Hospitals, clinics, schools and metro operators need to disinfect rooms, halls and rail cars between uses without a trained operator. They need a UV disinfection mobile robot: a self-driving indoor machine that carries germicidal lamps (254 nm) through the rooms and treats surfaces on all sides of it.

Ultraviolet light harms skin and eyes, so the lamps must go out when a person comes near, also on the move. An emergency stop must cut lamps and drive together. The robot crosses ramps and door sills. Staff wipe and spray it with disinfectant, and change lamps without tools. About 300 a year are wanted.

It must use an existing dock. This charges a 37 V lithium-ion pack with 42 V and 3 A, through two contacts 98 and 120 mm above the floor, at the robot's rear. Contacts that people can touch must be dead away from the dock.

| Need | Target or limit |
|---|---|
| Width × length × height | 450 × 600 × 1,450 mm at most |
| Circle for turning on the spot | 750 mm at most |
| Mass | 60 kg at most |
| Lamp power | 160 W at least, all round |
| Rated power, lamps lit | 280 W |
| Run time, lamps lit | 2.5 h |
| Speed | 0.8 m/s |
| Ramp; door sill | 1:12; 10 mm |
| View of obstacles | 240° at least |
| Person detected, lamps out | within 3 m |
| Stopping distance after emergency stop | 0.3 m at most |
| Sideways docking error | ±25 mm |
| Spilt or sprayed liquid on top | none reaches the electrics |

# The design

## What the floors ask of the wheels

At the 60 kg limit, a 1:12 ramp takes 49 N, starting at 0.5 m/s² takes 30 N, and rolling at 2 % takes 12 N. That is 91 N, or 3.2 N m on each of two 140 mm wheels. At 0.8 m/s they turn at 109 rpm.

I choose 5.5 inch hub motors of 4 N m rated and 11 N m peak. Only 62 mm lies between battery tray and tyre, too little for a coaxial gearmotor of this torque.

## Main choices

| Question | Chosen | Alternative | Why it loses |
|---|---|---|---|
| Driven axle | in the middle, four casters | at the rear, two casters | on a 360 × 540 body with a 25 mm bumper, an axle more than 47 mm behind the middle breaks the 750 mm circle |
| Wheel mounting | sprung arms | fixed to the chassis | at a ramp's foot the wheels would hang 10 mm clear |
| Lamps | six of 30 W, 635 mm long | four of the same | 120 W |
| Lamp length | 635 mm | 900 mm | the robot would be 1,580 mm tall |
| Cap | plastic | sheet metal | the presence radars could not look through it |

## Keeping the tyres down over a ramp

The caster wheels stand up to 239 mm from the axle. Where floor and ramp meet, the drive wheels must move 239 × sin 2.4° = 10 mm. The arms allow 11 mm down and 12 mm up.

Each spring is 41 mm short of its free length, at 2.5 N/mm: about 103 N. It acts 198 mm from the pivot and the axle 150 mm, so with the wheel's own weight the tyre carries 158 N. Fully drooped, 110 N remains.

The pivot lies 55 mm above the floor. A wheel's pull therefore changes its load by 55/150 = 0.37 of that pull: more going forward, less in reverse. At a friction of 0.6 the pair pulls 155 N in reverse. The wheels then carry 57 N less, which goes to the casters. The leading pair carries about 102 + 28 = 130 N, and a 10 mm edge asks 1.04 times that: 135 N.

The arm is thinnest above the axle groove, 7 × 30 mm. Spring and peak motor torque together bend it with about 18 N m, or 73 MPa, far below the yield of 7075. That leaves out the groove's sharp corners, the twist from a wheel 50 mm outboard and blows at sills; fatigue with all three has to be worked out before release. The motor's 6003 and 6001 bearings each have a static rating above 2 kN.

## Light all round from one column

One aluminium extrusion is post, reflector and cable duct. Six flutes hold the tubes on a 144 mm circle. The ribs stand 11.5 mm outside the glass, so a table edge that hits the tower touches them first. Each tube shines directly over about 131°, and they stand 60° apart, so every direction gets at least two.

Column, lamp plate, bridge and two welded uprights lead the tower's load to a 6 mm chassis. The 7 kg battery stands in a well, its underside 57 mm above the floor.

## Seeing furniture, floor and people

The lidar sits in a slot across the nose, where it meets chair and bed legs. A V-shaped back wall leaves it 270°. The slot's floor clears it by 2 mm, which would let spray in, so a silicone ring with a 71.4 mm bore grips the 72 mm lidar. Two range sensors in the slot's ceiling watch the floor ahead for drops and low objects.

Three radars under the cap put the lamps out. They stand high and lean out by 30°, so the lamp plate's rim hides little floor. On the move they ignore what stands still, and could miss a motionless person. The controller therefore keeps the lamps dark while the robot drives, which saves power but lengthens each job. Before the lamps are lit, the robot stands while the radars look for breathing.

## Cutting lamps and wheels

One stop button sits low on the rear, out of reach from the front, so a second stands on top of the cap. On the cap's side, a push on it could tip the robot, and the cover could not pass. Each button has two contacts. One drops the drive relays and the other the lamp relays; the computers stay on. Each rail passes two relays in series, so one welded contact leaves the other to open it. Two more relays short the motor windings to brake. A hand switch under the skirt opens that short, so staff can push a dead robot. Diodes keep the charging strips dead.

What lidar and floor sensors miss would be pushed along, so a bumper lies across the nose, 320 mm wide and 25 mm deep. A touch opens its contacts, which drops the drive relays. It sits below the antenna's window and out of the floor sensors' view. If it stays pressed, staff open the short by hand and push the robot back.

## Pieces at 300 a year

Laser, brake, mill and lathe need no shaped tools. Besides simple cutting dies for the foam, two pieces earn one: the column's die, for 200 m a year, and the cap's mould, which asks for 1° of draft and an even 2.5 mm wall.

| Pieces | Material | Process |
|---|---|---|
| Chassis, uprights, wheel guards, spring brackets | S235, 6, 2 and 4 mm | laser, brake; welded, powder coated |
| Tray, gate, shelf, bridge, lidar bracket | S235, 2 and 3 mm | laser, brake; coated or zinc plated |
| Shell panels, deck | DC01, 1.5 mm | laser, folded or rolled; welded, white powder |
| Radar and screen brackets | DC01, 1.5 mm | laser, brake; zinc plated |
| Lamp plates, battery strap | 5052-H32 | laser; strap folded |
| Swing arms; pivot forks | 7075-T6; 6061-T6 | milled, anodised |
| Pivot pins | C45 | turned, hardened, ground |
| Axle clamps; suspension springs | S235, 10 mm; spring steel | laser; coiled |
| Power and control boards | FR4 | placed and soldered |
| Column | 6063-T6 | extruded, sawn, tapped, polished |
| Cap | PC-ABS V0 | moulded, painted |
| Camera mount and housing | 6061-T6 | turned; the mount's notch milled |
| Stop cup; spring guides | S235; acetal | turned |
| Dock block; charging strips | acetal; brass C360 | milled; strips gold plated |
| Antenna window in the nose | PA12 | printed |
| Collar, lidar ring; other seals and pads | silicone; foam | cut |

Bought: motors, casters, battery, driver, computer, converters, inverter, ballasts, lamps and holders, sensors, bumper, screen, switches and connectors.

## Leads that let things move and open

Each motor lead runs round a slack loop for the arm's travel, into a sealed plug behind its wheel. The rear panel's leads end in one connector with a service loop. The cover has one plug under the shelf. The upper lamp leads rise inside the column. So does the lead of the cap's stop button, with 150 mm of slack, so the cap can be lifted to reach its terminals.

## Building and reaching it

Weld and coat the frame; add casters and drive modules; then strap, battery tray, lower shell with lidar ring and bumper, and lidar. The equipped shelf, bridge and tower follow. The cover goes down over the 190 mm cap through a 194 mm opening, which a silicone collar fills. Then come battery, rear panel and tubes.

A tube turns a quarter and comes out sideways, without tools. Behind the rear panel are fuses and battery. Motors and lidar come out downward.

## Check against the brief

| Target | Verdict |
|---|---|
| Size | met: 385 × 569 × 1,314.5 mm of 450 × 600 × 1,450, casters swung outward |
| Turning circle | met: 666 of 750 mm |
| Mass | met: 53 of 60 kg |
| Lamp power | met: 180 W, 160 asked |
| Rated power | to be tested: lamps 229 W and electronics 38 W leave 13 W for relay coils and converter losses; driving adds nothing, as the lamps are then dark |
| Run time | to be tested with the power; a new pack of 770 Wh lasts 2.5 h at up to 308 W |
| Speed | met: 0.8 m/s takes 109 rpm, and 100 W at 4 N m gives 239 |
| Ramp | torque met: 2.8 of 4 N m at 53 kg; grip on wet floors to be tested |
| Sill | travel met: 10 of 12 mm upward; climbing to be tested: from rest a drive wheel needs a friction of tan 31° = 0.60, all that is assumed above, so the tyre must grip better |
| Obstacle view | met: 270°, 240° asked |
| Person detection | standing to be tested, radars rated for 8 m; on the move the lamps are dark, and the buyer has still to be asked whether treatment at a standstill will do |
| Stopping distance | to be tested on level floor, estimate 0.15 m; missed on a ramp, where it creeps on |
| Dock | met: strips at 98 and 120 mm, contact face 78 mm wide, so 25 mm off centre leaves 78 / 2 − 25 = 14 mm |
| Dead contacts | met by the diodes |
| Liquid on top | missed at the lower lamp holders, whose slots lie open to the tubes' pins: each needs a sleeve that comes off by hand; elsewhere to be tested, also round the cap's stop button, which needs a seal under its bezel; the ring closes the lidar's gap |
| Disinfectant | to be tested on the cap, as PC-ABS can crack under it |
| Lamp change | met: a quarter turn by hand |
| Emergency stop | met: one contact drops the drives, the other the lamps |

These weak spots remain:

- There is no friction brake. Without drive power on a 1:12 ramp, the robot creeps at about 0.1 m/s, so it must park on level floor. Both drive wheels need spring-applied brakes with a hand release. Arm and tyre stand only 13 mm apart, so the wheels must move out with the wider base to make room.
- Close to the body the radars have a blind strip of up to about 0.3 m; whether a crouching child is seen there has to be tested.
- With the casters turned inward, a sideways push of about 520 N × 116 / 1,314.5 = 46 N at the top tips the robot. The base must widen by 60 mm, its casters 30 mm further out, for 520 × 146 / 1,314.5 = 58 N; whether that is enough, with low ballast up to the 60 kg limit, has to be tested. The springs must grow stronger with the mass: at 60 kg a sill would ask 1.04 × (136 + 28) = 171 N in reverse, and the pair pulls only 155 N.
- Peak torque from rest would lift the front casters, so the controller must ramp it.
- Reversing can swing a caster wheel 12.5 mm outside the body. The wider base's skirt must cover it, at 385 + 60 = 445 mm.
- The bumper ends a push, but does not soften the first blow enough: it is 25 mm deep, and from 0.8 m/s the robot needs about 0.15 m to stop. It also leaves 20 mm bare at each side, and passes over anything lower than 99 mm, such as toes, which then meet the casters. It must become softer, lower and as wide as the body; the 600 mm limit leaves only 31 mm more depth, and the 750 mm circle then asks for corners rounded to about 60 mm, so the force of a blow has to be worked out, then tested.

The wheel brakes, the wider base with its stronger springs, the better bumper and the seals at lamp holders and cap button are not in the model that follows, and all hold up its release.

design.py (build123d, millimetres) builds the pieces and their assembly, and ends with product, the parts list, where each made piece names the folder of its shop programs. Part 1 of 4:

FILE: design.py
"""UV-C disinfection robot: a two-wheel drive base on four casters, with a fixed tower of six tubes."""

from math import cos, hypot, radians, sin, sqrt, tan

from build123d import *


# ---- Body. The front looks toward -y; the origin lies on the floor between the drive wheels.
WIDTH, LENGTH = 360, 540
SKIN = 1.5
SKIRT_Z, SLOT_Z, BROW_Z, SEAM_Z, DECK_Z = 95, 252, 298, 325, 525
SEAM_GAP, BEVEL, NOSE_R = 1.5, 18, 20
RIM, RIM_GAP, MITRE_GAP, BEND_LAND, DECK_HOLE = 18, 0.6, 1.2, 0.6, 5
NOSE_SEAM_Y = -240  # the nose is butt welded to the side panels and ground flush
SLOT_END_Y, SLOT_APEX = -30, (25, -160)
SLOT_LAP, PANEL_GAP, PANEL_FLANGE = 15, 0.5, 12
TAB, TAB_LEAD, TAB_X, TAB_Y = (20, 25, 9), (4, 12), 114, 240  # width, below and above the seam; its bent tip; places
INSIDE_X, INSIDE_Y = WIDTH / 2 - SKIN, LENGTH / 2 - SKIN
DECK_SCREW_X, DECK_SCREW_YS = 154, (-133, 14, 180)
DECK_SCREWS = [(side * DECK_SCREW_X, y) for side in (1, -1) for y in DECK_SCREW_YS]
INSERT, INSERT_Z, INSERT_WINDOW = (73, 30), 143, (69, 26)
BUMPER, BUMPER_Z, BUMPER_SPOUT = (320, 25, 25), 112, (130, 8, 4)  # width, height, depth; its middle; place, diameter and length of the lead's spout
SCREEN, SCREEN_Y = (165, 98), -158
SCREEN_CASE, SCREEN_STUDS, SCREEN_BOARD_HOLES = (177, 110, 10), (208, 76), (92, 62)
SCREEN_GASKET, SCREEN_GASKET_FITTED = 3, 2
SPEAKER_Y, GRILLE_HOLE, GRILLE_PITCH, GRILLE_RINGS = 205, 2.5, 6, 3
SPEAKER_STUDS, SPEAKER_DEPTH, SCREEN_CABLE_X = [(-32, 0), (32, 0)], 20, 68
DECK_OPENING = 194  # it passes the cap, and a white silicone collar fills it flush round column and holders
COLLAR_D, COLLAR_THICK, COLLAR_GRIP = DECK_OPENING - 2, 10, 0.3  # the collar's holes are cut so much small a side
DECK_SEAL = (216, 12)  # a foam ring under the deck, which the lamp plate squeezes to 8.5 round the collar

# ---- Rear face: (across, height), seen from behind.
STOP_AT, STOP_RECESS, STOP_DEPTH = (-73, 164), 56, 30
STOP_HOLE = 22.3  # IEC 60947-5-1 panel hole for 22 mm devices
CUP_WALL = 2
INFRARED_AT, INFRARED = (0, 175), (56, 45)
INFRARED_STUDS, INFRARED_DEPTH, INFRARED_SOCKET_X, JACK_BARREL = [(-37, 14), (37, 14)], 14, -10, 13
JACK_AT, SWITCH_AT = (69, 167), (100, 167)
SERVICE_AT = (0, 495)
PANEL_THREAD = 10
STOP_BODY, MAIN_SWITCH, SERVICE_SOCKET = (29, 5, 22, 32, 12), (22, 2, 19, 28, 16), (13, 1.5, 10, 18, 8)  # bezel, its height, thread, barrel, face
STRIP, STRIP_ZS = (80, 11, 9), (120, 98)
STRIP_SCREW_X, STRIP_POCKET, COLLAR, COLLAR_HEIGHT = 25, 6, 2, 2
STRIP_THREAD, STRIP_DRILL = 5.5, 7  # depths
TERMINAL_X, SLEEVE = -10, (5, 8)  # a brass sleeve leads the current from strip to lug, past the plastic
SONAR_X, SONAR_Z, SONAR_D = 14, 73, 16
SONAR_SCREW_X = 29
DOCK_BLOCK, DOCK_BLOCK_Z = (108, 72, 10), 96
DOCK_STUDS, DOCK_STUD_LENGTH = [(side * 47, z) for side in (1, -1) for z in (73, 109)], 20
# All leads of the rear panel end in one socket on it. The plug's leads hang in a loop, so it comes out with the panel and is pulled there.
HATCH_SOCKET_AT, HATCH_SOCKET, HATCH_PLUG, HATCH_STUDS = (-50, 245), (60, 14, 16), (56, 12, 14), [(-37, 0), (37, 0)]
HATCH_LEADS, POLE_PITCH = ("stop", "infrared", "sonar", "dock", "jack", "switch"), 9
LOOP_AT, LOOP_Y, LOOP_PITCH, LOOP_CLIP, LOOP_CLIP_Z = (120, 130), 222, 4.5, (8, 34, 10), 215

# ---- Frame
GAUGE = 2  # tray, guards, uprights, shelf and brackets
CHASSIS, CHASSIS_Z = (354, 534, 6), 100
FLOOR_Z = CHASSIS_Z + CHASSIS[2]
KEEL_WIDTH, KEEL_Z, KEEL_FRONT_Y = 116, 55, -150
TRAY_EAR, TRAY_SCREW_X, TRAY_SCREW_YS = (18, 30), 68, (-42, 125)
GUARD_X, GUARD_Y, GUARD_Z, GUARD = 175, -7, 38, (56, 170)
UPRIGHT_X, UPRIGHT_LENGTH, UPRIGHT_FLANGE, UPRIGHT_TOP = 116, 164, 28, 116
SHELF, SHELF_Z, SHELF_LIP = (355, 535), 311, 26
SHELF_TOP = SHELF_Z + GAUGE
BRIDGE_GAUGE, BRIDGE_LENGTH, BRIDGE_LEG_X, BRIDGE_TOE_X, BRIDGE_BOLT_X, BRIDGE_BOLT_PITCH = 3, 210, 128, 156, 145, 45
BRACKET, BRACKET_HOLE = (24, 22, 30), 15  # shell brackets: foot, leg, width
BRACKET_GAUGE = 1.5
SIDE_BRACKET_YS, REAR_BRACKET_X, BRACKET_NOTCH = (-160, 165), 80, (36, 4)
MOTOR_GROMMET_X, MOTOR_GROMMET, WIRE_GROMMET, TOWER_GROMMET = 75, 28, 32, 50
# Each motor's own lead ends in a plug under the chassis, behind its wheel.
MOTOR_PLUG, MOTOR_PLUG_AT, MOTOR_LOOP = (13, 26), (67, 68, 88), (110, 60)  # diameter and length of each half; where they meet; the loop's corner
PLUG_CLIP = (12, 1.2, 12)  # width, wall, mouth
# The brake release is turned by hand under the skirt, behind the right wheel.
RELEASE_AT, RELEASE_CASE, RELEASE_KNOB, RELEASE_SOCKET_Y = (-120, 130), (30, 30, 56), (19, 6, 13), 8
SHELF_GROMMETS = {"front": (75, -50), "middle": (76, 75), "rear": (-88, 128)}

# ---- Casters
CASTER_X, CASTER_Y, TRAIL = 138, 217, 22
CASTER_WHEEL, CASTER_TREAD, FORK_WIDTH, FORK_TOP = 65, 26, 50, 90
CASTER_PLATE, CASTER_HOLES = (78, 62, 2.5), (66, 48)

# ---- Drive wheels and their suspension. The arm's sizes count from its pivot.
TYRE_D, TYRE_WIDTH, RIM_D, WHEEL_X = 140, 44, 114, 142
AXLE_Z = TYRE_D / 2
AXLE_D, AXLE_FLATS, AXLE_END_X = 16, 14, 83
AIR_GAP_R, MAGNET_R, CORE_WIDTH, HUB_FACE, COVER_FACE = 47, 51, 20, 21, -20
INNER_BEARING, OUTER_BEARING = (17, 22.8, 35, 10), (12, 17.1, 28, 8)  # 6003 and 6001: bore, inner ring, outside, width
OUTER_BEARING_Z = 10
# The pivot lies far ahead and as low as the keel, so a wheel's pull changes its load by only 55 / 150 of that pull.
PIVOT_Z, ARM_AXLE, ARM_KNEE, ARM_STEP, ARM_SPRING, ARM_LENGTH = 55, 150, 105, 178, 198, 214
ARM_RISE = AXLE_Z - PIVOT_Z
ARM_X, ARM_WIDTH, ARM_BOSS, ARM_TOP, ARM_BOTTOM, TAIL_TOP = 92, 30, 13, ARM_RISE + 14, ARM_RISE - 6, ARM_RISE + 6
CLAMP, CLAMP_PITCH = (26, 44, 10), 28  # its screws are tightened to 6 N m
PIN_D, PIN_THREAD, PIN_HEAD, PIN_FLATS, PIN_TAIL = 12, 8, (18, 4), 16, 20  # its nut is tightened to 10 N m, 120 MPa under the shoulder
BUSH_D, BUSH_PRESS, BUSH_LENGTH, BUSH_FLANGE = 16, 0.04, 12, (22, 1.5)
FORK, FORK_BACK, FORK_SCREW_X, FORK_DOWEL_X, FORK_TAP = (50, 24), 25, 11, 21, (13, 16)  # depths of thread and drill
FORK_GAP = ARM_WIDTH + 2 * BUSH_FLANGE[1] + 0.4
DOWEL_SEAT, DOWEL_DEPTH, PIN_FILLET, FORK_LEAD = 3.97, 6, 0.6, 0.7
PIN_SHANK = (FORK[0] + FORK_GAP) / 2 + 0.3
PIN_PLAY, PIN_LEAD, PIN_RELIEF = 0.04, 0.5, (6.2, 6, 8.5)  # relief: diameter, and from and to below the shoulder
SPRING_D, SPRING_WIRE, SPRING_COILS, SPRING_FREE, SPRING_FITTED = 24, 2.3, 11, 103, 62  # 2.5 N/mm, 158 N on the tyre
SPRING_POCKET, GUIDE_FLANGE, GUIDE_SPIGOT, DROOP_SLOT = (25, 2), (26, 3), (18.5, 25), (16, 10)
GUIDE_BORE = 8.5
SPRING_Y, SPRING_Z = ARM_SPRING - ARM_AXLE, PIVOT_Z + TAIL_TOP - SPRING_POCKET[1]
SPRING_BRACKET, SPRING_BRACKET_GAUGE = (30, 52), 4
SPRING_BRACKET_TOP = SPRING_Z + SPRING_FITTED + GUIDE_FLANGE[1] + SPRING_BRACKET_GAUGE
DROOP, BUMP, DROOP_HEAD_Z, BUMP_PAD_Y = -4.2, 4.7, 49, -26

# ---- Tower
TOWER_Y, TUBES = 20, 6
COLUMN_D, FLUTE_R, FLUTE_CIRCLE_R = 182, 30.5, 88
COLUMN_LENGTH, COLUMN_WALL, PORT_R, PORT_THREAD_DEPTH = 676, 2.2, 85.5, 16
TUBE_R, TUBE_D, TUBE_CAP, TUBE_LENGTH = 72, 15, (16, 13), 635
PIN_PITCH, LAMP_PIN = 4.75, (2.35, 7)  # IEC 60061 G5 cap
HOLDER_D, HOLDER_NOSE, HOLDER_FLANGE, HOLDER_BACK, HOLDER_PITCH, HOLDER_CLICK = 19, 23.5, 3, 12, 28, 0.4
LAMP_PLATE, LAMP_PLATE_BOLTS, STANDOFF = 3, (184, 164), 10
BRIDGE_TOP = DECK_Z - 2 * SKIN - STANDOFF
COLUMN_Z = BRIDGE_TOP + LAMP_PLATE
COLUMN_TOP = COLUMN_Z + COLUMN_LENGTH
CAP_D, CAP_HEIGHT, CAP_R = 190, 90, 22
CAP_DRAFT = 1  # degrees
CAP_WALL, POST_R, POST_LENGTH, POST_THREAD, MOUNT_FLANGE = 2.5, 38, 70, 12, (89, 6)
MOUNT_SPIGOT, MOUNT_NECK, MOUNT_BORE, NECK_THREAD, NECK_PITCH = (54, 1), 18, 30, 52, 1.5
CAP_HOLE = MOUNT_SPIGOT[0] + 0.5
CAP_STOP_AT, CAP_STOP_NOTCH = (-45, 26), 34  # the second stop button; a notch in the mount's flange gives its nut room
NECK_RELIEF, POST_COUNTERBORE = (49.6, 7.5), (8.5, 2.5)  # diameter, depth
MOUNT_Z = COLUMN_TOP + LAMP_PLATE + POST_LENGTH
CAP_TOP = MOUNT_Z + MOUNT_FLANGE[1] + CAP_WALL
HOUSING_D, HOUSING_HEIGHT, GLASS = 60, 42, (56, 2)
HOUSING_BORE, HOUSING_THREAD_DEPTH, CAMERA_SCREW_X = 50, 16, 20
HOUSING_RELIEF = (52.6, 3)  # diameter, width
CAMERA_TAP = (6, 9)  # depths of thread and drill
LOCK_SCREW_Z, LOCK_SCREW_LENGTH = 4, 5  # a set screw on the far side of the housing stands in the neck's relief, so the cap needs a key
# The radars stand high, close to the cap's wall, and lean out, so they look down past the rim of the lamp plate.
RADAR, RADAR_R, RADAR_TILT, RADAR_SEAT, RADAR_PITCH, RADAR_THREAD = (24, 24, 10), 66, 30, 15, 14, 6
RADAR_BRACKET, RADAR_FOOT_HOLE = (20, 40, 25), 12  # foot, leg, leaning part

# ---- Battery, lidar and electrics
BATTERY, BATTERY_SOCKET_Z, BATTERY_HANDLE, BATTERY_HANDLE_Z = (108, 320, 140), 110, (80, 22, 8), 128
PAD, PAD_CORNER, PAD_FITTED = (90, 30, 10), 6, 7  # squeezed at both ends of the battery
BUFFER_GAP, BUFFER_PITCH = 1, 230  # two more pads hang just above it
BATTERY_Y, BATTERY_Z = KEEL_FRONT_Y + GAUGE + PAD_FITTED + BATTERY[1] / 2, KEEL_Z + GAUGE
STRAP_Z = BATTERY_Z + BATTERY[2] + BUFFER_GAP + PAD[2]
GATE, GATE_GAUGE, GATE_HOLES = (170, 32, 40), 3, [(-72, 20), (72, 20)]  # width, foot, height
GATE_Y = BATTERY_Y + BATTERY[1] / 2 + PAD_FITTED
STRAP_LENGTH, STRAP_SKIRT, STRAP_FOOT, STRAP_SCREWS = 310, 22, (17, 30), (136, 280)
CLIP, WALL_CLIP_YS, WALL_CLIP_ZS = (8, 16, 10), (-125, 175), (450, 470)
LIDAR_Y, LIDAR_D, LIDAR_TOP = -214, 72, 295
LIDAR_Z, LIDAR_SCREWS, LIDAR_BRACKET, LIDAR_BRACKET_SCREWS = 226, (88, 40), (140, 60, 22), (166, 36)
LIDAR_SOCKETS, LIDAR_SOCKET_Z, LIDAR_HATCH = {"data": 10, "supply": -10}, 14, (146, 84)
LIDAR_SEAL = (92, 3)  # a silicone ring on the slot's floor, which grips the lidar as the collar grips the column
# Two floor sensors look ahead and down through the slot's ceiling, past the edge of the nose.
FLOOR_SENSOR, FLOOR_SENSOR_SOCKET, FLOOR_SENSOR_TILT, FLOOR_SENSOR_SEAT, FLOOR_SENSOR_PITCH = (40, 12, 8), (4, 8, 6), 45, 12, 30
SENSOR_BRACKET, SENSOR_BRACKET_AT = (16, 18), (100, -236)  # foot, leaning part; its bend
SENSOR_WINDOW, SENSOR_WINDOW_Y, SHELF_WINDOW, SHELF_WINDOW_Y = (52, 20), -252, (52, 15), -248
BOARD, BOARD_CORNER, EAR, SOCKET = 1.6, 3, 2, (9, 9, 4)
POWER_BOARD, POWER_BOARD_Y, POWER_BOARD_HOLES = (130, 150, 2), 101, (92, 130)
CONTROL_BOARD, CONTROL_BOARD_AT, CONTROL_BOARD_HOLES = (100, 84, BOARD), (0, 68), (90, 74)
POWER_PLUGS = {"battery": (-15, 66), "drive": (-44, -34), "inverter": (48, -35), "enable": (19, -34), "switch": (-13, 16), "converter": (13, 16),
               "stop": (0, -3), "link": (0, -43), "brake": (0, -68), "dock": (24, 66), "jack": (41, 50)}
CONTROL_PLUGS = {"supply": (-42, -12), "fan": (-42, 12), "serial": (-24, -36), "inertial": (0, -36), "CAN": (24, -37),
                 "floor": (38, -25), "link": (44, 0), "presence": (23, 36), "sonar": (4, 36), "infrared": (-16, 36), "stop": (-36, 36), "bumper": (20, -18)}
FAN, FAN_AT, FAN_HOLES, FAN_GUARD = (60, 25), (-70, -40), (50, 50), 1.2
SCREEN_BOARD_SOCKETS = {"panel": (-38, 0), "supply": (38, -16), "network": (20, -20), "speaker": (38, 16), "service": (24, 22)}
BALLAST_XS, BALLAST_Y = (48, 92, 136), 195
EARTH_XS, EARTH_Y = {"inverter": -50, "cover": -160, "tower": 0}, 140  # each lead has its own screw on the shelf
HOOD_EARTH, TOWER_EARTH = (50, 420), (0, -64)
# The cover's leads come down through an open notch in the shelf's rear edge, and end in one plug under the shelf.
COVER_SOCKET, COVER_SOCKET_AT, LEAD_NOTCH, LEAD_NOTCH_X = (19, 2, 16, 14, 13), (-118, 142), (30, 13), -57
# Cased units: where each stands, its case, its fixing holes and its sockets
DRIVER = dict(at=(0, -55, STRAP_Z + GAUGE), case=(97, 126, 31), holes=[(x, y) for x in (-38, 38) for y in (-70, 70)],
              sockets={"supply": (-15, 50), "CAN": (15, 50), "brake": (0, -20), "phases 1": (34, 25), "encoder 1": (34, 5), "phases -1": (-34, 25), "encoder -1": (-34, 5)})
COMPUTER = dict(at=(-60, -180, SHELF_TOP), case=(150, 120, 40), holes=[(x, y) for x in (-82, 82) for y in (-45, 45)],
                sockets={"supply": (62, -45), "antenna": (62, 30), "lidar": (62, 48), "serial": (20, 48), "camera": (-5, 48), "screen": (-40, 20)})
CONVERTER_12 = dict(at=(105, -140, SHELF_TOP), case=(74, 74, 32), holes=[(-44, 0), (44, 0)],
                    sockets={"in": (20, 26), "lidar": (-8, 26), "computer": (-26, -26), "converter": (20, -26)})
CONVERTER_5 = dict(at=(105, -220, SHELF_TOP), case=(58, 40, 22), holes=[(-36, 0), (36, 0)], sockets={"in": (20, 0), "control": (-20, 0), "screen": (0, -10)})
INERTIAL = dict(at=(0, -12, SHELF_TOP), case=(36, 36, 12), holes=[(-25, 0), (25, 0)], sockets={"out": (0, -6)})
INVERTER = dict(at=(-75, 205, SHELF_TOP), case=(160, 95, 52), holes=[(x, y) for x in (-87, 87) for y in (-35, 35)],
                sockets={"in": (-60, -20), "enable": (-10, -20), "out 0": (65, 8), "out 1": (65, 22), "out 2": (65, 36), "earth": (-35, -20)})
BALLAST = dict(case=(38, 106, 28), holes=[(0, -60), (0, 60)],
               sockets={"in": (0, 42), "lower 0": (-10, -42), "upper 0": (10, -42), "lower 1": (-10, -22), "upper 1": (10, -22)})

# ---- Fasteners
CLEAR = {3: 3.4, 4: 4.5, 6: 6.6}
BUTTON_HEAD = {3: (5.7, 1.65, 2), 4: (7.6, 2.2, 2.5), 6: (10.5, 3.3, 4)}  # ISO 7380: diameter, height, key
CAP_HEAD = {4: (7, 4, 3), 6: (10, 6, 5), 8: (13, 8, 6)}  # ISO 4762
CLINCH = {4: (5.4, 7.9, 2), 6: (8.7, 11, 4)}  # hole, body, height
STANDOFF_D = {3: 4.2, 4: 7.1}
WASHER = (8.4, 16, 1.6)  # ISO 7089 M8
LARGE_WASHER = (4.3, 12, 1.6)  # DIN 7349 M4, under the nuts of the rear panel and the deck: 1 N m puts 15 MPa at most on the plastic
STUD_RELIEF = (6, 1)  # room for a weld stud's flange: diameter, depth
LUG, LUG_REACH, STUD_FLANGE = 0.8, 14, 0.8

ON = (Align.CENTER, Align.CENTER, Align.MIN)
UNDER = (Align.CENTER, Align.CENTER, Align.MAX)
FLIP = Rot(0, 180, 0)
SIDES, HANDS = (1, -1), ("left", "right")


def grid(pitch, centre=(0, 0)):
    return [(centre[0] + i * pitch[0] / 2, centre[1] + j * pitch[1] / 2) for i in SIDES for j in SIDES]


def ring(radius, count, start=0):
    return [(radius * cos(radians(start + 360 * k / count)), radius * sin(radians(start + 360 * k / count))) for k in range(count)]


def moved(points, by):
    return [(x + by[0], y + by[1]) for x, y in points]


def facing(side):
    return Rot(0, 0, 90 - 90 * side)


def mirrored(points):
    """One half of a line, carried on round its other half."""
    return [*points, *((-x, y) for x, y in reversed(points))]


CASTERS = grid((2 * CASTER_X, 2 * CASTER_Y))
CASTER_SCREWS = [hole for caster in CASTERS for hole in grid(CASTER_HOLES, caster)]
FORK_SCREWS = [(side * ARM_X + k * FORK_SCREW_X, -ARM_AXLE) for side in SIDES for k in SIDES]
FORK_DOWELS = [(side * ARM_X + k * FORK_DOWEL_X, -ARM_AXLE) for side in SIDES for k in SIDES]
SHELL_SCREWS = [(side * (INSIDE_X - BRACKET_HOLE), y) for side in SIDES for y in SIDE_BRACKET_YS]
HATCH_SCREWS, GATE_SCREWS = [(side * REAR_BRACKET_X, INSIDE_Y - BRACKET_HOLE) for side in SIDES], moved(GATE_HOLES, (0, GATE_Y))
STRAP_FEET, LIDAR_FEET = grid(STRAP_SCREWS, (0, BATTERY_Y)), grid(LIDAR_BRACKET_SCREWS, (0, LIDAR_Y))
TRAY_SCREWS = [(side * TRAY_SCREW_X, y) for side in SIDES for y in TRAY_SCREW_YS]
TABS = [*(Pos(side * INSIDE_X, TAB_Y) * facing(side) for side in SIDES), *(Pos(side * TAB_X, INSIDE_Y) * Rot(0, 0, 90) for side in SIDES)]
BRIDGE_BOLTS = [(side * BRIDGE_BOLT_X, k * BRIDGE_BOLT_PITCH) for side in SIDES for k in (-1, 0, 1)]
BALLASTS = [dict(BALLAST, at=(x, BALLAST_Y, SHELF_TOP)) for x in BALLAST_XS]
UNIT_SCREWS = [hole for unit in (COMPUTER, CONVERTER_12, CONVERTER_5, INERTIAL, INVERTER, *BALLASTS) for hole in moved(unit["holes"], unit["at"])]
EARTH_SCREWS = [(x, EARTH_Y) for x in EARTH_XS.values()]
SHELF_NUTS = UNIT_SCREWS + grid(FAN_HOLES, FAN_AT) + EARTH_SCREWS
PORTS = ring(PORT_R, TUBES, 180 / TUBES)
TUBE_PLACES = [Rot(0, 0, 360 * k / TUBES) * Pos(TUBE_R, 0) for k in range(TUBES)]
HOLDER_SCREWS = [tuple((place * Pos(0, side * HOLDER_PITCH / 2)).position)[:2] for place in TUBE_PLACES for side in SIDES]
POSTS = ring(POST_R, 3, 90)
RADAR_PLACES = [Rot(0, 0, angle) * Pos(RADAR_R, 0) for angle in (-30, -150, 90)]
RADAR_FEET, RADAR_HOLES = [(-RADAR_FOOT_HOLE, side * RADAR_PITCH / 2) for side in SIDES], [(0, side * RADAR_PITCH / 2) for side in SIDES]
RADAR_SCREWS = [tuple((place * Pos(*hole)).position)[:2] for place in RADAR_PLACES for hole in RADAR_FEET]
RADAR_ON_BRACKET = Pos(0, 0, RADAR_BRACKET[1]) * Rot(0, 90 + RADAR_TILT, 0) * Pos(-RADAR_SEAT, 0)
SENSOR_ON_BRACKET = Rot(90 + FLOOR_SENSOR_TILT, 0, 0) * Pos(0, FLOOR_SENSOR_SEAT)
SENSOR_XS, FLOOR_SENSOR_HOLES = [side * SENSOR_BRACKET_AT[0] for side in SIDES], [(side * FLOOR_SENSOR_PITCH / 2, 0) for side in SIDES]
LAMP_PLATE_HOLES = (([(0, 0)], TOWER_GROMMET), (ring(TUBE_R, TUBES), HOLDER_D + 0.5), (PORTS, CLEAR[6]), (HOLDER_SCREWS, 3))
DECK_STUDS = grid(SCREEN_STUDS, (0, SCREEN_Y)) + moved(SPEAKER_STUDS, (0, SPEAKER_Y))
PANEL_STUDS = moved(INFRARED_STUDS, INFRARED_AT) + moved(HATCH_STUDS, HATCH_SOCKET_AT)
STRIP_SCREWS = [(side * STRIP_SCREW_X, z) for z in STRIP_ZS for side in SIDES]
TERMINALS = [(side * TERMINAL_X, z) for side, z in zip(SIDES, STRIP_ZS)]


# ---------------------------------------------------------------- sketches that several pieces share

def folded(plane, points, thick, radius=None):
    """Section of a folded strip. The points are the corners of one face, and the metal lies to their left."""
    radius, corners = radius or thick, [Vector(*p) for p in points]
    normals = [Vector(a.Y - b.Y, b.X - a.X).normalized() for a, b in zip(corners, corners[1:])]
    pairs = list(zip([normals[0], *normals], [*normals, normals[-1]]))
    backs = [p + (m + n) * (thick / (1 + m.dot(n))) for p, (m, n) in zip(corners, pairs)]
    with BuildSketch(plane) as section:
        with BuildLine():
            Polyline(*corners, *reversed(backs), close=True)
        make_face()
        for corner, back, (m, n) in list(zip(corners, backs, pairs))[1:-1]:
            outer, inner = (corner, back) if m.cross(n).Z > 0 else (back, corner)
            fillet(section.vertices().sort_by_distance(inner)[0], radius)
            fillet(section.vertices().sort_by_distance(outer)[0], radius + thick)
    return section.sketch


def holes(points, diameter, plane=Plane.XY):
    with BuildSketch(plane) as pattern:
        with Locations(*points):
            Circle(diameter / 2)
    return pattern.sketch


def profile(points):
    """Half section of a turned piece, as (radius, height)."""
    with BuildSketch(Plane.XZ) as section:
        Polygon(*points, align=None)
    return section.sketch


def fluted(grow, corner):
    """The column's outline, grown or shrunk all round."""
    with BuildSketch() as outline:
        Circle(COLUMN_D / 2 + grow)
        with PolarLocations(FLUTE_CIRCLE_R, TUBES):
            Circle(FLUTE_R - grow, mode=Mode.SUBTRACT)
        fillet(outline.vertices().filter_by(lambda v: hypot(v.X, v.Y) > TUBE_R), corner)
    return outline.sketch


def slot_plan(front, rear):
    """Floor or ceiling of the lidar slot: from the front back to a land behind the slot's wall."""
    with BuildSketch() as plan:
        Polygon(*mirrored([(INSIDE_X, front), (INSIDE_X, SLOT_END_Y + rear), (SLOT_APEX[0], SLOT_APEX[1] + rear)]), align=None)
    return plan.sketch


# ---------------------------------------------------------------- frame

def make_chassis():
    """The battery's well is open to the rear."""
    width, length, thick = CHASSIS
    well_width, well_front = BATTERY[0] + 2, BATTERY_Y - BATTERY[1] / 2 - 3
    wheel_room, spring_room = (TYRE_WIDTH + 7, TYRE_D + 4), SPRING_D + 8
    with BuildPart() as chassis:
        with BuildSketch() as plan:
            Rectangle(width, length)
            fillet(plan.vertices().group_by(Axis.Y)[0], NOSE_R - 2)
            with Locations(*((side * width / 2, length / 2) for side in SIDES)):  # room for the rear panel's flanges
                RectangleRounded(5, 2 * PANEL_FLANGE, 2, mode=Mode.SUBTRACT)
            with Locations(*((side * REAR_BRACKET_X, length / 2) for side in SIDES)):  # and for its brackets
                RectangleRounded(BRACKET_NOTCH[0], 2 * BRACKET_NOTCH[1], 2, mode=Mode.SUBTRACT)
            with Locations((0, length / 2)):
                RectangleRounded(well_width, length - 2 * well_front, 2, mode=Mode.SUBTRACT)
            chamfer(plan.vertices().group_by(Axis.Y)[-1].filter_by(lambda v: abs(v.X) < well_width / 2 + 1), 3)
            with Locations(*((side * (WHEEL_X + 1), 0) for side in SIDES)):
                RectangleRounded(*wheel_room, 6, mode=Mode.SUBTRACT)
            with Locations((0, LIDAR_Y)):  # the lidar goes in here, and so does the cooling air
                RectangleRounded(*LIDAR_HATCH, 4, mode=Mode.SUBTRACT)
        extrude(amount=thick)
        for points, diameter in (([(side * ARM_X, SPRING_Y) for side in SIDES], spring_room), ([(side * MOTOR_GROMMET_X, 0) for side in SIDES], MOTOR_GROMMET), ([RELEASE_AT], STOP_HOLE),
                                 (FORK_SCREWS, CLEAR[6]), (FORK_DOWELS, 4.1), (SHELL_SCREWS + STRAP_FEET, 5.5), (CASTER_SCREWS + TRAY_SCREWS + GATE_SCREWS, 6), (LIDAR_FEET + HATCH_SCREWS, 4)):
            extrude(holes(points, diameter), amount=thick, mode=Mode.SUBTRACT)
    return chassis.part


def make_battery_tray():
    """Hangs under the chassis by four ears; the battery slides along it."""
    half, height, corner, (ear, ear_width) = KEEL_WIDTH / 2, CHASSIS_Z - KEEL_Z, 2 * GAUGE, TRAY_EAR
    front, rear, wall = KEEL_FRONT_Y + corner, INSIDE_Y - 1, height - corner
    with BuildPart() as tray:
        extrude(folded(Plane.XZ.offset(-front), mirrored([(-half, wall), (-half, 0)]), GAUGE), amount=rear - front, dir=(0, 1, 0))
        extrude(folded(Plane.YZ, [(KEEL_FRONT_Y, wall), (KEEL_FRONT_Y, 0), (0, 0)], GAUGE), amount=half - corner, both=True)
        for y in TRAY_SCREW_YS:
            extrude(folded(Plane.XZ.offset(-y), [(-half - ear, height - GAUGE), (-half, height - GAUGE), (-half, wall / 2)], GAUGE), amount=ear_width / 2, both=True)
        mirror(about=Plane.YZ)
        extrude(holes(TRAY_SCREWS, CLEAR[6] + 0.9), amount=height, mode=Mode.SUBTRACT)
    return tray.part


def make_battery_gate():
    """Shuts the battery in, and ties the two sides of the chassis across the well."""
    width, foot, height = GATE
    with BuildPart() as gate:
        extrude(folded(Plane.YZ, [(0, height), (0, 0), (foot, 0)], GATE_GAUGE), amount=width / 2, both=True)
        extrude(holes(GATE_HOLES, CLEAR[6]), amount=GATE_GAUGE, mode=Mode.SUBTRACT)
    return gate.part


def make_wheel_guard():
    depth, length = GUARD
    with BuildPart() as guard:
        extrude(folded(Plane.XY, [(-depth, -length / 2), (0, -length / 2), (0, length / 2), (-depth, length / 2)], GAUGE), amount=CHASSIS_Z - GUARD_Z, dir=(0, 0, 1))
    return guard.part


def make_spring_bracket():
    width, span = SPRING_BRACKET
    height = SPRING_BRACKET_TOP - FLOOR_Z
    with BuildPart() as bracket:
        extrude(folded(Plane.YZ, [(span / 2, -height), (span / 2, 0), (-span / 2, 0), (-span / 2, -height)], SPRING_BRACKET_GAUGE), amount=width / 2, both=True)
        Hole(4)
    return bracket.part


def make_upright():
    height, half, corner = SHELF_Z - FLOOR_Z, UPRIGHT_LENGTH / 2, 2 * GAUGE
    with BuildPart() as upright:
        extrude(folded(Plane.XY, [(-UPRIGHT_FLANGE, -half), (0, -half), (0, half), (-UPRIGHT_FLANGE, half)], GAUGE), amount=height - corner, dir=(0, 0, 1))
        extrude(folded(Plane.XZ, [(BRIDGE_TOE_X - UPRIGHT_X, height), (-GAUGE, height), (-GAUGE, 0)], GAUGE), amount=UPRIGHT_TOP / 2, both=True)
        with BuildSketch(Plane.YZ):
            with Locations((0, 0.55 * height)):
                RectangleRounded(100, 110, 15)
        extrude(amount=-GAUGE, mode=Mode.SUBTRACT)
        bolts = [(x - UPRIGHT_X, y) for x, y in BRIDGE_BOLTS if x > 0]
        extrude(holes(bolts, CLINCH[6][0], Plane.XY.offset(height)), amount=-GAUGE, mode=Mode.SUBTRACT)
    return upright.part


def make_shelf():
    """Carries the electrics; its lip backs the seam and centres both shells."""
    x, y, corner = SHELF[0] / 2, SHELF[1] / 2, 2 * GAUGE
    notch, notch_depth = TAB[0] + 4, TAB_LEAD[0] + 5
    with BuildPart() as shelf:
        extrude(folded(Plane.XZ.offset(y - corner), mirrored([(-x, SHELF_LIP), (-x, 0)]), GAUGE), amount=y - corner + TAB_Y - notch / 2, dir=(0, 1, 0))
        extrude(folded(Plane.YZ, mirrored([(-y, SHELF_LIP), (-y, 0)]), GAUGE), amount=INSIDE_X - notch_depth, both=True)
        with BuildSketch():
            for unit in (COMPUTER, INVERTER):  # air reaches their undersides
                with Locations(unit["at"][:2]):
                    RectangleRounded(unit["case"][0] - 30, unit["case"][1] - 30, 10)
            with Locations(*((x, SHELF_WINDOW_Y) for x in SENSOR_XS)):  # room for the floor sensors
                RectangleRounded(*SHELF_WINDOW, 3)
            for across in range(-24, 25, 8):  # grille under the fan
                with Locations((FAN_AT[0] + across, FAN_AT[1])):
                    SlotOverall(2 * round(sqrt((FAN[0] / 2 - 2) ** 2 - across ** 2)), 6, rotation=90)
        extrude(amount=GAUGE, mode=Mode.SUBTRACT)
        with Locations(*TABS):
            Box(2 * notch_depth, notch, SHELF_LIP, align=ON, mode=Mode.SUBTRACT)
        with BuildSketch():
            with Locations((LEAD_NOTCH_X, INSIDE_Y)):
                RectangleRounded(LEAD_NOTCH[0], 2 * LEAD_NOTCH[1], 4)
        extrude(amount=SHELF_LIP, mode=Mode.SUBTRACT)
        for points, diameter in ((moved(BRIDGE_BOLTS, (0, TOWER_Y)), CLEAR[6]), (SHELF_GROMMETS.values(), WIRE_GROMMET), ([COVER_SOCKET_AT], COVER_SOCKET[2] + 0.2),
                                 (grid(CONTROL_BOARD_HOLES, CONTROL_BOARD_AT), STANDOFF_D[3]), (SHELF_NUTS, CLINCH[4][0])):
            extrude(holes(points, diameter), amount=GAUGE, mode=Mode.SUBTRACT)
    return shelf.part


def make_tower_bridge():
    height, leg, toe = BRIDGE_TOP - SHELF_TOP, BRIDGE_LEG_X - BRIDGE_GAUGE, BRIDGE_TOE_X
    with BuildPart() as bridge:
        extrude(folded(Plane.XZ, mirrored([(-toe, -height), (-leg, -height), (-leg, -BRIDGE_GAUGE)]), BRIDGE_GAUGE), amount=BRIDGE_LENGTH / 2, both=True)
        with BuildSketch(Plane.YZ):
            with Locations((0, -height / 2)):
                RectangleRounded(120, 110, 20)
        extrude(amount=toe, both=True, mode=Mode.SUBTRACT)
        with BuildSketch():
            Circle(TOWER_GROMMET / 2 + 10)
            with Locations(*TUBE_PLACES):
                SlotCenterToCenter(HOLDER_PITCH - 6, HOLDER_D + 5, rotation=90)
        extrude(amount=-BRIDGE_GAUGE, mode=Mode.SUBTRACT)
        for points, diameter in ((PORTS, BUTTON_HEAD[6][0] + 3), (grid(LAMP_PLATE_BOLTS), CLINCH[6][0]), (BRIDGE_BOLTS, CLEAR[6] + 0.9)):
            extrude(holes(points, diameter), amount=-height, mode=Mode.SUBTRACT)
    return bridge.part


def make_battery_strap():
    """Keeps the battery from lifting, carries the power board, and is the heat plate of the motor driver."""
    leg, drop, (toe, foot) = KEEL_WIDTH / 2 - GAUGE, STRAP_Z - FLOOR_Z, STRAP_FOOT
    reach = leg + GAUGE + toe
    with BuildPart() as strap:
        extrude(folded(Plane.XZ, mirrored([(-reach, -drop), (-leg, -drop), (-leg, 0)]), GAUGE), amount=STRAP_LENGTH / 2, both=True)
        with BuildSketch(Plane.YZ):
            with Locations((0, -STRAP_SKIRT)):
                RectangleRounded(STRAP_LENGTH - 2 * foot, 2 * drop, 10, align=(Align.CENTER, Align.MAX))
        extrude(amount=reach, both=True, mode=Mode.SUBTRACT)
        for points, diameter in ((grid(STRAP_SCREWS) + moved(DRIVER["holes"], (0, DRIVER["at"][1] - BATTERY_Y)), CLINCH[4][0]),
                                 (grid(POWER_BOARD_HOLES, (0, POWER_BOARD_Y - BATTERY_Y)), STANDOFF_D[3])):
            extrude(holes(points, diameter), amount=drop, both=True, mode=Mode.SUBTRACT)
    return strap.part


def make_battery_pad():
    with BuildPart() as pad:
        with BuildSketch():
            RectangleRounded(*PAD[:2], PAD_CORNER)
        extrude(amount=PAD[2])
    return pad.part


def make_lidar_bracket():
    """Its feet lie under the chassis, so the lidar comes out downward."""
    (span, depth, toe), height = LIDAR_BRACKET, LIDAR_Z - CHASSIS_Z + GAUGE
    leg = span / 2 - GAUGE
    with BuildPart() as bracket:
        extrude(folded(Plane.XZ, mirrored([(-span / 2 - toe, -height), (-leg, -height), (-leg, -GAUGE)]), GAUGE), amount=depth / 2, both=True)
        for points, diameter in ((grid(LIDAR_SCREWS), CLINCH[4][0]), (grid(LIDAR_BRACKET_SCREWS), 5.5)):
            extrude(holes(points, diameter), amount=-height, mode=Mode.SUBTRACT)
    return bracket.part


# ---------------------------------------------------------------- suspension

def arm_profile():
    """The shank climbs from the pivot to the height of the axle."""
    half = (ARM_TOP - ARM_BOTTOM) / 2
    with BuildSketch(Plane.YZ) as side:
        Polygon((0, -half), (ARM_KNEE, ARM_BOTTOM), (ARM_LENGTH, ARM_BOTTOM), (ARM_LENGTH, TAIL_TOP), (ARM_STEP, TAIL_TOP), (ARM_STEP, ARM_TOP), (ARM_KNEE, ARM_TOP), (0, half), align=None)
        Circle(ARM_BOSS)
        for corner, radius in (((ARM_BOSS, -half), 10), ((half / 2, ARM_BOSS), 10), ((ARM_KNEE, ARM_BOTTOM), 30), ((ARM_KNEE, ARM_TOP), 30), ((ARM_STEP, TAIL_TOP), 6.5)):
            fillet(side.vertices().sort_by_distance((*corner, 0))[0], radius)
        Circle(BUSH_D / 2, mode=Mode.SUBTRACT)
    return side.sketch


def make_swing_arm():
    with BuildPart() as arm:
        extrude(arm_profile(), amount=ARM_WIDTH / 2, both=True)
        chamfer(arm.edges().filter_by(GeomType.CIRCLE).filter_by(lambda e: abs(e.radius - BUSH_D / 2) < 0.01), 0.4)
        with Locations((0, ARM_AXLE, ARM_RISE + AXLE_FLATS / 2)):  # the axle's flat bears on the floor of this groove
            Box(ARM_WIDTH, AXLE_D + 0.1, ARM_TOP, align=UNDER, mode=Mode.SUBTRACT)
        with Locations(*((0, ARM_AXLE + k * CLAMP_PITCH / 2) for k in SIDES)):
            Hole(3)
        with Locations((0, ARM_SPRING, TAIL_TOP)):
            Hole(SPRING_POCKET[0] / 2, SPRING_POCKET[1])
        with BuildSketch():
            with Locations((0, ARM_SPRING)):
                SlotOverall(*DROOP_SLOT, rotation=90)
        extrude(amount=ARM_TOP, mode=Mode.SUBTRACT)
    return arm.part


def fork_profile():
    with BuildSketch(Plane.YZ) as side:
        Rectangle(FORK[1], CHASSIS_Z - PIVOT_Z, align=(Align.CENTER, Align.MIN))
        Circle(FORK[1] / 2)
    return side.sketch


def make_pivot_fork():
    top = CHASSIS_Z - PIVOT_Z
    with BuildPart() as fork:
        extrude(fork_profile(), amount=FORK[0] / 2, both=True)
        with Locations((0, 0, top - FORK_BACK)):
            Box(FORK_GAP, FORK[1], top, align=UNDER, mode=Mode.SUBTRACT)
        extrude(holes([(0, 0)], PIN_D, Plane.YZ), amount=-FORK[0], mode=Mode.SUBTRACT)
        extrude(holes([(0, 0)], PIN_THREAD, Plane.YZ), amount=FORK[0], mode=Mode.SUBTRACT)
        chamfer(fork.faces().sort_by(Axis.X)[0].inner_wires()[0].edges(), FORK_LEAD)
        with Locations(*((k * FORK_SCREW_X, 0, top) for k in SIDES)):
            Hole(3, FORK_TAP[0])
            Hole(2.5, FORK_TAP[1])
        with Locations(*((k * FORK_DOWEL_X, 0, top) for k in SIDES)):
            Hole(DOWEL_SEAT / 2, DOWEL_DEPTH)
    return fork.part


def make_pivot_pin():
    """Its shoulder, at the origin, is drawn against the fork's outer ear, so the nut never pinches the arm."""
    shank, thread, (head_d, head), (relief_d, relief_from, relief_to) = (PIN_D - PIN_PLAY) / 2, PIN_THREAD / 2, PIN_HEAD, PIN_RELIEF
    neck = thread - PIN_PLAY / 2
    with BuildPart() as pin:
        revolve(profile([(0, -PIN_SHANK - head), (head_d / 2, -PIN_SHANK - head), (head_d / 2, -PIN_SHANK), (shank, -PIN_SHANK), (shank, -0.3), (shank - 0.3, 0),
                         (neck, 0), (neck, relief_from - PIN_LEAD), (neck - PIN_LEAD, relief_from), (relief_d / 2, relief_from), (relief_d / 2, relief_to), (thread, relief_to),
                         (thread, PIN_TAIL - 1), (thread - 1, PIN_TAIL), (0, PIN_TAIL)]), Axis.Z)
        fillet(pin.edges().filter_by(GeomType.CIRCLE).sort_by_distance((0, 0, -PIN_SHANK))[0], PIN_FILLET)
        with Locations(*((0, side * (PIN_FLATS + head_d) / 2, -PIN_SHANK) for side in SIDES)):  # a spanner holds it against the lock nut
            Box(head_d, head_d, head, align=UNDER, mode=Mode.SUBTRACT)
    return pin.part


def make_axle_clamp():
    with BuildPart() as clamp:
        with BuildSketch():
            RectangleRounded(*CLAMP[:2], 4)
            with GridLocations(0, CLAMP_PITCH, 1, 2):
                Circle(CLEAR[6] / 2, mode=Mode.SUBTRACT)
        extrude(amount=CLAMP[2])
    return clamp.part


def make_spring():
    with BuildPart() as spring:
        Cylinder(SPRING_D / 2, SPRING_FITTED, align=ON)
        Hole(SPRING_D / 2 - SPRING_WIRE)
    return spring.part


def make_spring_guide():
    (flange_d, flange), (spigot_d, spigot) = GUIDE_FLANGE, GUIDE_SPIGOT
    with BuildPart() as guide:
        revolve(profile([(GUIDE_BORE / 2, 0), (flange_d / 2, 0), (flange_d / 2, flange), (spigot_d / 2, flange), (spigot_d / 2, flange + spigot - 2),
                         (spigot_d / 2 - 2, flange + spigot), (GUIDE_BORE / 2, flange + spigot)]), Axis.Z)
    return guide.part


def make_pivot_bush():
    with BuildPart() as bush:
        Cylinder(BUSH_FLANGE[0] / 2, BUSH_FLANGE[1], align=ON)
        Cylinder((BUSH_D + BUSH_PRESS) / 2, BUSH_LENGTH, align=UNDER)
        Hole(PIN_D / 2)
    return bush.part


# ---------------------------------------------------------------- hub motor: z points outboard, from the middle of the tyre


def make_motor_stator():
    """Hollow axle with two flats, and the wound core of 18 teeth."""
    end, flats_to = AXLE_END_X - WHEEL_X, ARM_X + ARM_WIDTH / 2 - WHEEL_X
    seat, tip = COVER_FACE + INNER_BEARING[3], OUTER_BEARING_Z + OUTER_BEARING[3]
    with BuildPart() as stator:
        revolve(profile([(4.6, end), (AXLE_D / 2, end), (AXLE_D / 2, COVER_FACE - 2), (INNER_BEARING[0] / 2, COVER_FACE - 2), (INNER_BEARING[0] / 2, seat), (10.5, seat), (10.5, -3),
                         (28, -3), (28, 3), (8, 3), (8, OUTER_BEARING_Z), (OUTER_BEARING[0] / 2, OUTER_BEARING_Z), (OUTER_BEARING[0] / 2, tip), (0, tip), (0, -4), (4.6, -4)]), Axis.Z)
        with Locations(*((side * (AXLE_FLATS + 4) / 2, 0, end) for side in SIDES)):
            Box(4, AXLE_D, flats_to - end, align=ON, mode=Mode.SUBTRACT)
        with BuildSketch():
            Circle(AIR_GAP_R)
            Circle(27, mode=Mode.SUBTRACT)
            with PolarLocations(AIR_GAP_R, 18, start_angle=10):
                Rectangle(28, 2, mode=Mode.SUBTRACT)
        extrude(amount=CORE_WIDTH / 2, both=True)
        with PolarLocations(39, 18):  # coils
            Box(10, 8, CORE_WIDTH + 6)
    return stator.part


def make_motor_encoder():
    with BuildPart() as board:
        with Locations((0, 0, -CORE_WIDTH / 2)):
            Cylinder(32, BOARD, align=UNDER)
        Hole(23)
    return board.part


def make_motor_hub():
    rim, boss, seat = RIM_D / 2, OUTER_BEARING[2] / 2, OUTER_BEARING_Z + OUTER_BEARING[3]
    with BuildPart() as hub:
        revolve(profile([(0, HUB_FACE), (rim, HUB_FACE), (rim, COVER_FACE), (MAGNET_R, COVER_FACE), (MAGNET_R, 16), (boss + 4, 16), (boss + 4, OUTER_BEARING_Z),
                         (boss, OUTER_BEARING_Z), (boss, seat), (boss - 3, seat), (boss - 3, seat + 1), (0, seat + 1)]), Axis.Z)
    return hub.part


def make_motor_magnets():
    with BuildPart() as magnets:
        Cylinder(MAGNET_R, CORE_WIDTH)
        Hole(AIR_GAP_R + 0.5)
    return magnets.part


def make_motor_cover():
    boss, seat = INNER_BEARING[2] / 2, COVER_FACE + INNER_BEARING[3]
    with BuildPart() as cover:
        revolve(profile([(boss - 3, COVER_FACE - 1.5), (boss + 4, COVER_FACE - 1.5), (boss + 4, COVER_FACE), (MAGNET_R, COVER_FACE), (MAGNET_R, -16), (boss + 4, -16), (boss + 4, seat),
                         (boss, seat), (boss, COVER_FACE), (boss - 3, COVER_FACE)]), Axis.Z)
    return cover.part


def make_drive_tyre():
    with BuildPart() as tyre:
        Cylinder(TYRE_D / 2, TYRE_WIDTH)
        fillet(tyre.edges().filter_by(GeomType.CIRCLE), 10)
        Hole(RIM_D / 2)
    return tyre.part


def make_bearing_ring(bearing, outer):
    bore, race, outside, width = bearing
    with BuildPart() as bearing_ring:
        Cylinder((outside if outer else race) / 2, width, align=ON)
        Hole((race + 0.4 if outer else bore) / 2)
    return bearing_ring.part


# ---------------------------------------------------------------- caster: the origin is on the floor under the swivel, and the wheel trails toward +y

def make_caster_plate():
    with BuildPart() as plate:
        with BuildSketch(Plane.XY.offset(CHASSIS_Z)):
            RectangleRounded(*CASTER_PLATE[:2], 6)
            with Locations(*grid(CASTER_HOLES)):
                Circle(CLEAR[6] / 2, mode=Mode.SUBTRACT)
        extrude(amount=-CASTER_PLATE[2])
        revolve(profile([(0, CHASSIS_Z - 1), (23, CHASSIS_Z - 1), (23, FORK_TOP + 0.05), (6, FORK_TOP + 0.05), (6, FORK_TOP - 3.05), (16, FORK_TOP - 3.05), (16, FORK_TOP - 7), (0, FORK_TOP - 7)]), Axis.Z)
    return plate.part


def make_caster_fork():
    half, axle_z, heel, wall = FORK_WIDTH / 2, CASTER_WHEEL / 2, TRAIL + 18, 3
    with BuildPart() as fork:
        for inset, mode in ((0, Mode.ADD), (wall, Mode.SUBTRACT)):
            with BuildSketch():
                Circle(half - inset)
                Rectangle(2 * (half - inset), heel, align=(Align.CENTER, Align.MIN))
            extrude(amount=FORK_TOP - inset, mode=mode)
        with BuildSketch(Plane.YZ) as side:
            Polygon((-half, FORK_TOP), (-half, 72), (-10, 58), (TRAIL - 8, axle_z - 9), (heel, axle_z - 9), (heel, FORK_TOP), align=None)
            fillet(side.vertices().group_by(Axis.Y)[0], 9)
        extrude(amount=half, both=True, mode=Mode.INTERSECT)
        with Locations((0, 0, FORK_TOP)):
            Hole(6.1, wall)
        with Locations(Plane.YZ), Locations((TRAIL, axle_z)):
            Cylinder(4, FORK_WIDTH)
            with Locations((0, 0, half), (0, 0, -half)):
                Cylinder(6, 4)
    return fork.part


def make_caster_wheel():
    with BuildPart() as wheel:
        Cylinder(CASTER_WHEEL / 2, CASTER_TREAD)
        fillet(wheel.edges().filter_by(GeomType.CIRCLE), 11)
        Cylinder(9, FORK_WIDTH - 6.4)
        Hole(4.05)
    return wheel.part


# ---------------------------------------------------------------- shells

def make_nose_panel():
    x, y = WIDTH / 2, LENGTH / 2
    with BuildPart() as nose:
        extrude(folded(Plane.XY, [(-x, NOSE_SEAM_Y), (-x, -y), (x, -y), (x, NOSE_SEAM_Y)], SKIN, NOSE_R - SKIN), amount=SLOT_Z - SKIRT_Z, dir=(0, 0, 1))
        with Locations((0, -y, INSERT_Z - SKIRT_Z)):
            Box(INSERT_WINDOW[0], 4 * SKIN, INSERT_WINDOW[1], mode=Mode.SUBTRACT)
        extrude(holes([(BUMPER_SPOUT[0], BUMPER_Z - SKIRT_Z)], BUMPER_SPOUT[1] + 0.4, Plane.XZ.offset(y)), amount=-2 * SKIN, mode=Mode.SUBTRACT)
    return nose.part

def make_side_panel():
    """Drawn as (y, z) of the robot."""
    y = LENGTH / 2
    with BuildPart() as panel:
        with BuildSketch():
            Polygon((NOSE_SEAM_Y, SKIRT_Z), (y, SKIRT_Z), (y, SEAM_Z), (-y, SEAM_Z), (-y, BROW_Z), (SLOT_END_Y, BROW_Z), (SLOT_END_Y, SLOT_Z), (NOSE_SEAM_Y, SLOT_Z), align=None)
        extrude(amount=SKIN / 2, both=True)
    return panel.part


def make_rear_panel():
    """The service hatch. Its brackets lie under the chassis, so its foot swings back freely and its tabs slip out of the hood. Drawn as seen from behind, its outer face on z = 0."""
    x = INSIDE_X - PANEL_GAP
    with BuildPart() as panel:
        extrude(folded(Plane.XZ.offset(-SKIRT_Z), mirrored([(x, -PANEL_FLANGE), (x, 0)]), SKIN), amount=SEAM_Z - SKIRT_Z, dir=(0, 1, 0))
        with Locations((0, (KEEL_Z + SKIRT_Z) / 2)):
            Box(KEEL_WIDTH, SKIRT_Z - KEEL_Z, SKIN, align=UNDER)
        with BuildSketch():
            with Locations(INFRARED_AT):
                Rectangle(INFRARED[0] + 0.8, INFRARED[1] + 0.8)
            with Locations(*((0, z) for z in STRIP_ZS)):
                SlotOverall(STRIP[0] + 2 * COLLAR + 0.8, STRIP[1] + 2 * COLLAR + 0.8)
        extrude(amount=-SKIN, mode=Mode.SUBTRACT)
        for points, diameter in (([STOP_AT], STOP_RECESS), ([JACK_AT], 8.2), ([SWITCH_AT], 19.2), ([(side * SONAR_X, SONAR_Z) for side in SIDES], SONAR_D + 1)):
            extrude(holes(points, diameter), amount=-SKIN, mode=Mode.SUBTRACT)
    return panel.part


def make_slot_floor():
    with BuildPart() as floor:
        with BuildSketch() as plan:
            add(slot_plan(-INSIDE_Y, 8))
            fillet(plan.vertices().group_by(Axis.Y)[0], NOSE_R - SKIN)
            with Locations((0, LIDAR_Y)):
                Circle(LIDAR_D / 2 + 2, mode=Mode.SUBTRACT)
        extrude(amount=-SKIN)
    return floor.part


def make_slot_wall():
    """A V behind the lidar, which leaves it 270 degrees."""
    with BuildPart() as wall:
        extrude(folded(Plane.XY, mirrored([(-INSIDE_X, SLOT_END_Y + SLOT_LAP), (-INSIDE_X, SLOT_END_Y), (-SLOT_APEX[0], SLOT_APEX[1])]), SKIN), amount=BROW_Z - SLOT_Z, dir=(0, 0, 1))
    return wall.part


def make_slot_ceiling():
    front = -LENGTH / 2
    with BuildPart() as ceiling:
        extrude(slot_plan(front + 2 * SKIN, 8), amount=SKIN, dir=(0, 0, 1))
        extrude(folded(Plane.YZ, [(front, SEAM_Z - BROW_Z), (front, 0), (front + 10, 0)], SKIN), amount=INSIDE_X, both=True)
        with BuildSketch():
            with Locations(*((x, SENSOR_WINDOW_Y) for x in SENSOR_XS)):
                RectangleRounded(*SENSOR_WINDOW, 2)
        extrude(amount=SKIN, mode=Mode.SUBTRACT)
    return ceiling.part


def make_sensor_bracket():
    """Spot welded on the slot's ceiling. A floor sensor is screwed under its leaning part, through the window."""
    (foot, lean), tilt = SENSOR_BRACKET, radians(FLOOR_SENSOR_TILT)
    with BuildPart() as bracket:
        extrude(folded(Plane.YZ, [(-lean * sin(tilt), lean * cos(tilt)), (0, 0), (foot, 0)], SKIN), amount=FLOOR_SENSOR[0] / 2, both=True)
        extrude(holes(FLOOR_SENSOR_HOLES, 3, Plane(SENSOR_ON_BRACKET)), amount=-SKIN, mode=Mode.SUBTRACT)
    return bracket.part


def make_shell_bracket():
    foot, leg, width = BRACKET
    with BuildPart() as bracket:
        extrude(folded(Plane.XZ, [(-foot, 0), (0, 0), (0, leg)], BRACKET_GAUGE), amount=width / 2, both=True)
        with Locations((-BRACKET_HOLE, 0)):
            Hole(CLINCH[4][0] / 2)
    return bracket.part


def make_panel_tab():
    """Lies on the inside of a lower panel, and reaches up behind the hood; z = 0 is the seam."""
    (width, below, above), (lean, tip) = TAB, TAB_LEAD
    with BuildPart() as tab:
        extrude(folded(Plane.XZ, [(0, -below), (0, above), (-lean, above + tip)], SKIN), amount=width / 2, both=True)
    return tab.part


def make_stop_cup():
    with BuildPart() as cup:
        Cylinder(STOP_RECESS / 2 + CUP_WALL, STOP_DEPTH + CUP_WALL, align=UNDER)
        Hole(STOP_RECESS / 2, STOP_DEPTH)
        fillet(cup.edges().filter_by(GeomType.CIRCLE).group_by(Axis.Z)[1], 0.4)
        Hole(STOP_HOLE / 2)
    return cup.part


def upper_wall(out, along, reach):
    """A wall that looks toward +x, with its bevel and the rim that the deck lies on, both mitred. The deck's face lies on z = 0."""
    height, edge, setback = DECK_Z - SEAM_Z - SEAM_GAP, out - BEVEL, 2 * SKIN * tan(radians(22.5)) + BEND_LAND
    head, foot, root = SKIN * sqrt(2) + setback, BEVEL * sqrt(2) - setback, along - BEVEL - RIM_GAP
    mitre = lambda down: (down, along - BEVEL + down / sqrt(2) - MITRE_GAP)
    with BuildPart() as wall:
        extrude(folded(Plane.XZ, [(out, -height), (out, -BEVEL), (edge + SKIN, -SKIN), (edge - RIM, -SKIN)], SKIN), amount=reach, both=True)
        with BuildSketch(Plane(Pos(edge, 0) * Rot(0, 45, 0))):
            Polygon((0, root), (head, root), mitre(head + SKIN), mitre(foot), (foot + 5, mitre(foot)[1]), (foot + 5, along), (0, along), align=None)
            mirror(about=Plane.XZ)
        extrude(amount=5, both=True, mode=Mode.SUBTRACT)
        with BuildSketch():
            Polygon((edge + SKIN, root), (edge + SKIN, along), (edge - RIM, along), (edge - RIM, root - RIM + RIM_GAP / 2), (edge - RIM_GAP / 2, root), align=None)
            mirror(about=Plane.XZ)
        extrude(amount=2 * SKIN, both=True, mode=Mode.SUBTRACT)
        with Locations((out - SKIN / 2, 0, -height)):
            Box(SKIN, 2 * reach, height - BEVEL - setback, align=ON)
    return wall.part


def upper_side_wall(side):
    """It laps the end walls."""
    with BuildPart() as wall:
        add(upper_wall(WIDTH / 2, LENGTH / 2, LENGTH / 2))
        extrude(holes([(DECK_SCREW_X, side * y) for y in DECK_SCREW_YS], DECK_HOLE), amount=-2 * SKIN, mode=Mode.SUBTRACT)
    return wall.part


def make_upper_left_wall():
    return upper_side_wall(1)


def make_upper_right_wall():
    return upper_side_wall(-1)


def make_upper_front_wall():
    return upper_wall(LENGTH / 2, WIDTH / 2, INSIDE_X)


def make_upper_rear_wall():
    with BuildPart() as wall:
        add(make_upper_front_wall())
        extrude(holes([(SERVICE_AT[0], SERVICE_AT[1] - DECK_Z)], SERVICE_SOCKET[2] + 0.2, Plane.YZ), amount=LENGTH / 2, mode=Mode.SUBTRACT)
    return wall.part


def make_deck():
    with BuildPart() as deck:
        with BuildSketch():
            RectangleRounded(WIDTH - 2 * BEVEL, LENGTH - 2 * BEVEL, 1)
            with Locations((0, TOWER_Y)):
                Circle(DECK_OPENING / 2, mode=Mode.SUBTRACT)
            with Locations((0, SCREEN_Y)):
                RectangleRounded(SCREEN[0] + 1, SCREEN[1] + 1, 2.5, mode=Mode.SUBTRACT)
            with Locations(*DECK_SCREWS):
                Circle(DECK_HOLE / 2, mode=Mode.SUBTRACT)
            with Locations((0, SPEAKER_Y)):
                Circle(GRILLE_HOLE / 2, mode=Mode.SUBTRACT)
                for k in range(1, GRILLE_RINGS + 1):
                    with PolarLocations(k * GRILLE_PITCH, 6 * k):
                        Circle(GRILLE_HOLE / 2, mode=Mode.SUBTRACT)
        extrude(amount=-SKIN)
    return deck.part


def make_column_collar():
    """Grips column and holders, so that nothing that is spilt or sprayed runs into the hood."""
    with BuildPart() as collar:
        with BuildSketch():
            Circle(COLLAR_D / 2)
            add(fluted(-COLLAR_GRIP, 1), mode=Mode.SUBTRACT)
            with PolarLocations(TUBE_R, TUBES):
                Circle(HOLDER_D / 2 - COLLAR_GRIP, mode=Mode.SUBTRACT)
        extrude(amount=COLLAR_THICK)
    return collar.part


def make_deck_seal():
    with BuildPart() as seal:
        Cylinder(DECK_SEAL[0] / 2, DECK_SEAL[1], align=ON)
        Hole(COLLAR_D / 2)
    return seal.part


def make_lidar_seal():
    with BuildPart() as seal:
        Cylinder(LIDAR_SEAL[0] / 2, LIDAR_SEAL[1], align=ON)
        Hole(LIDAR_D / 2 - COLLAR_GRIP)
    return seal.part


def make_front_insert():
    """The antenna's window. Two beams with a barb each snap behind the shell; z points outward."""
    (width, height), depth, beam, span = (INSERT_WINDOW[0] - 0.5, INSERT_WINDOW[1] - 0.5), 7, 1.2, 56
    barb, catch = 1.05, -SKIN - 0.45
    with BuildPart() as insert:
        with BuildSketch():
            RectangleRounded(*INSERT, 1)
        extrude(amount=1)
        Box(width, height, depth, align=UNDER)
        Box(width - 2 * beam, height - 2 * beam, depth, align=UNDER, mode=Mode.SUBTRACT)
        Box(span, height, 0.6, align=UNDER, mode=Mode.SUBTRACT)
        with BuildSketch(Plane.YZ):
            Polygon((height / 2, catch), (height / 2, -depth + 1), (height / 2 + barb, catch - 0.6), (height / 2 + barb, catch), align=None)
            mirror(about=Plane.YZ)
        extrude(amount=5, both=True)
    return insert.part
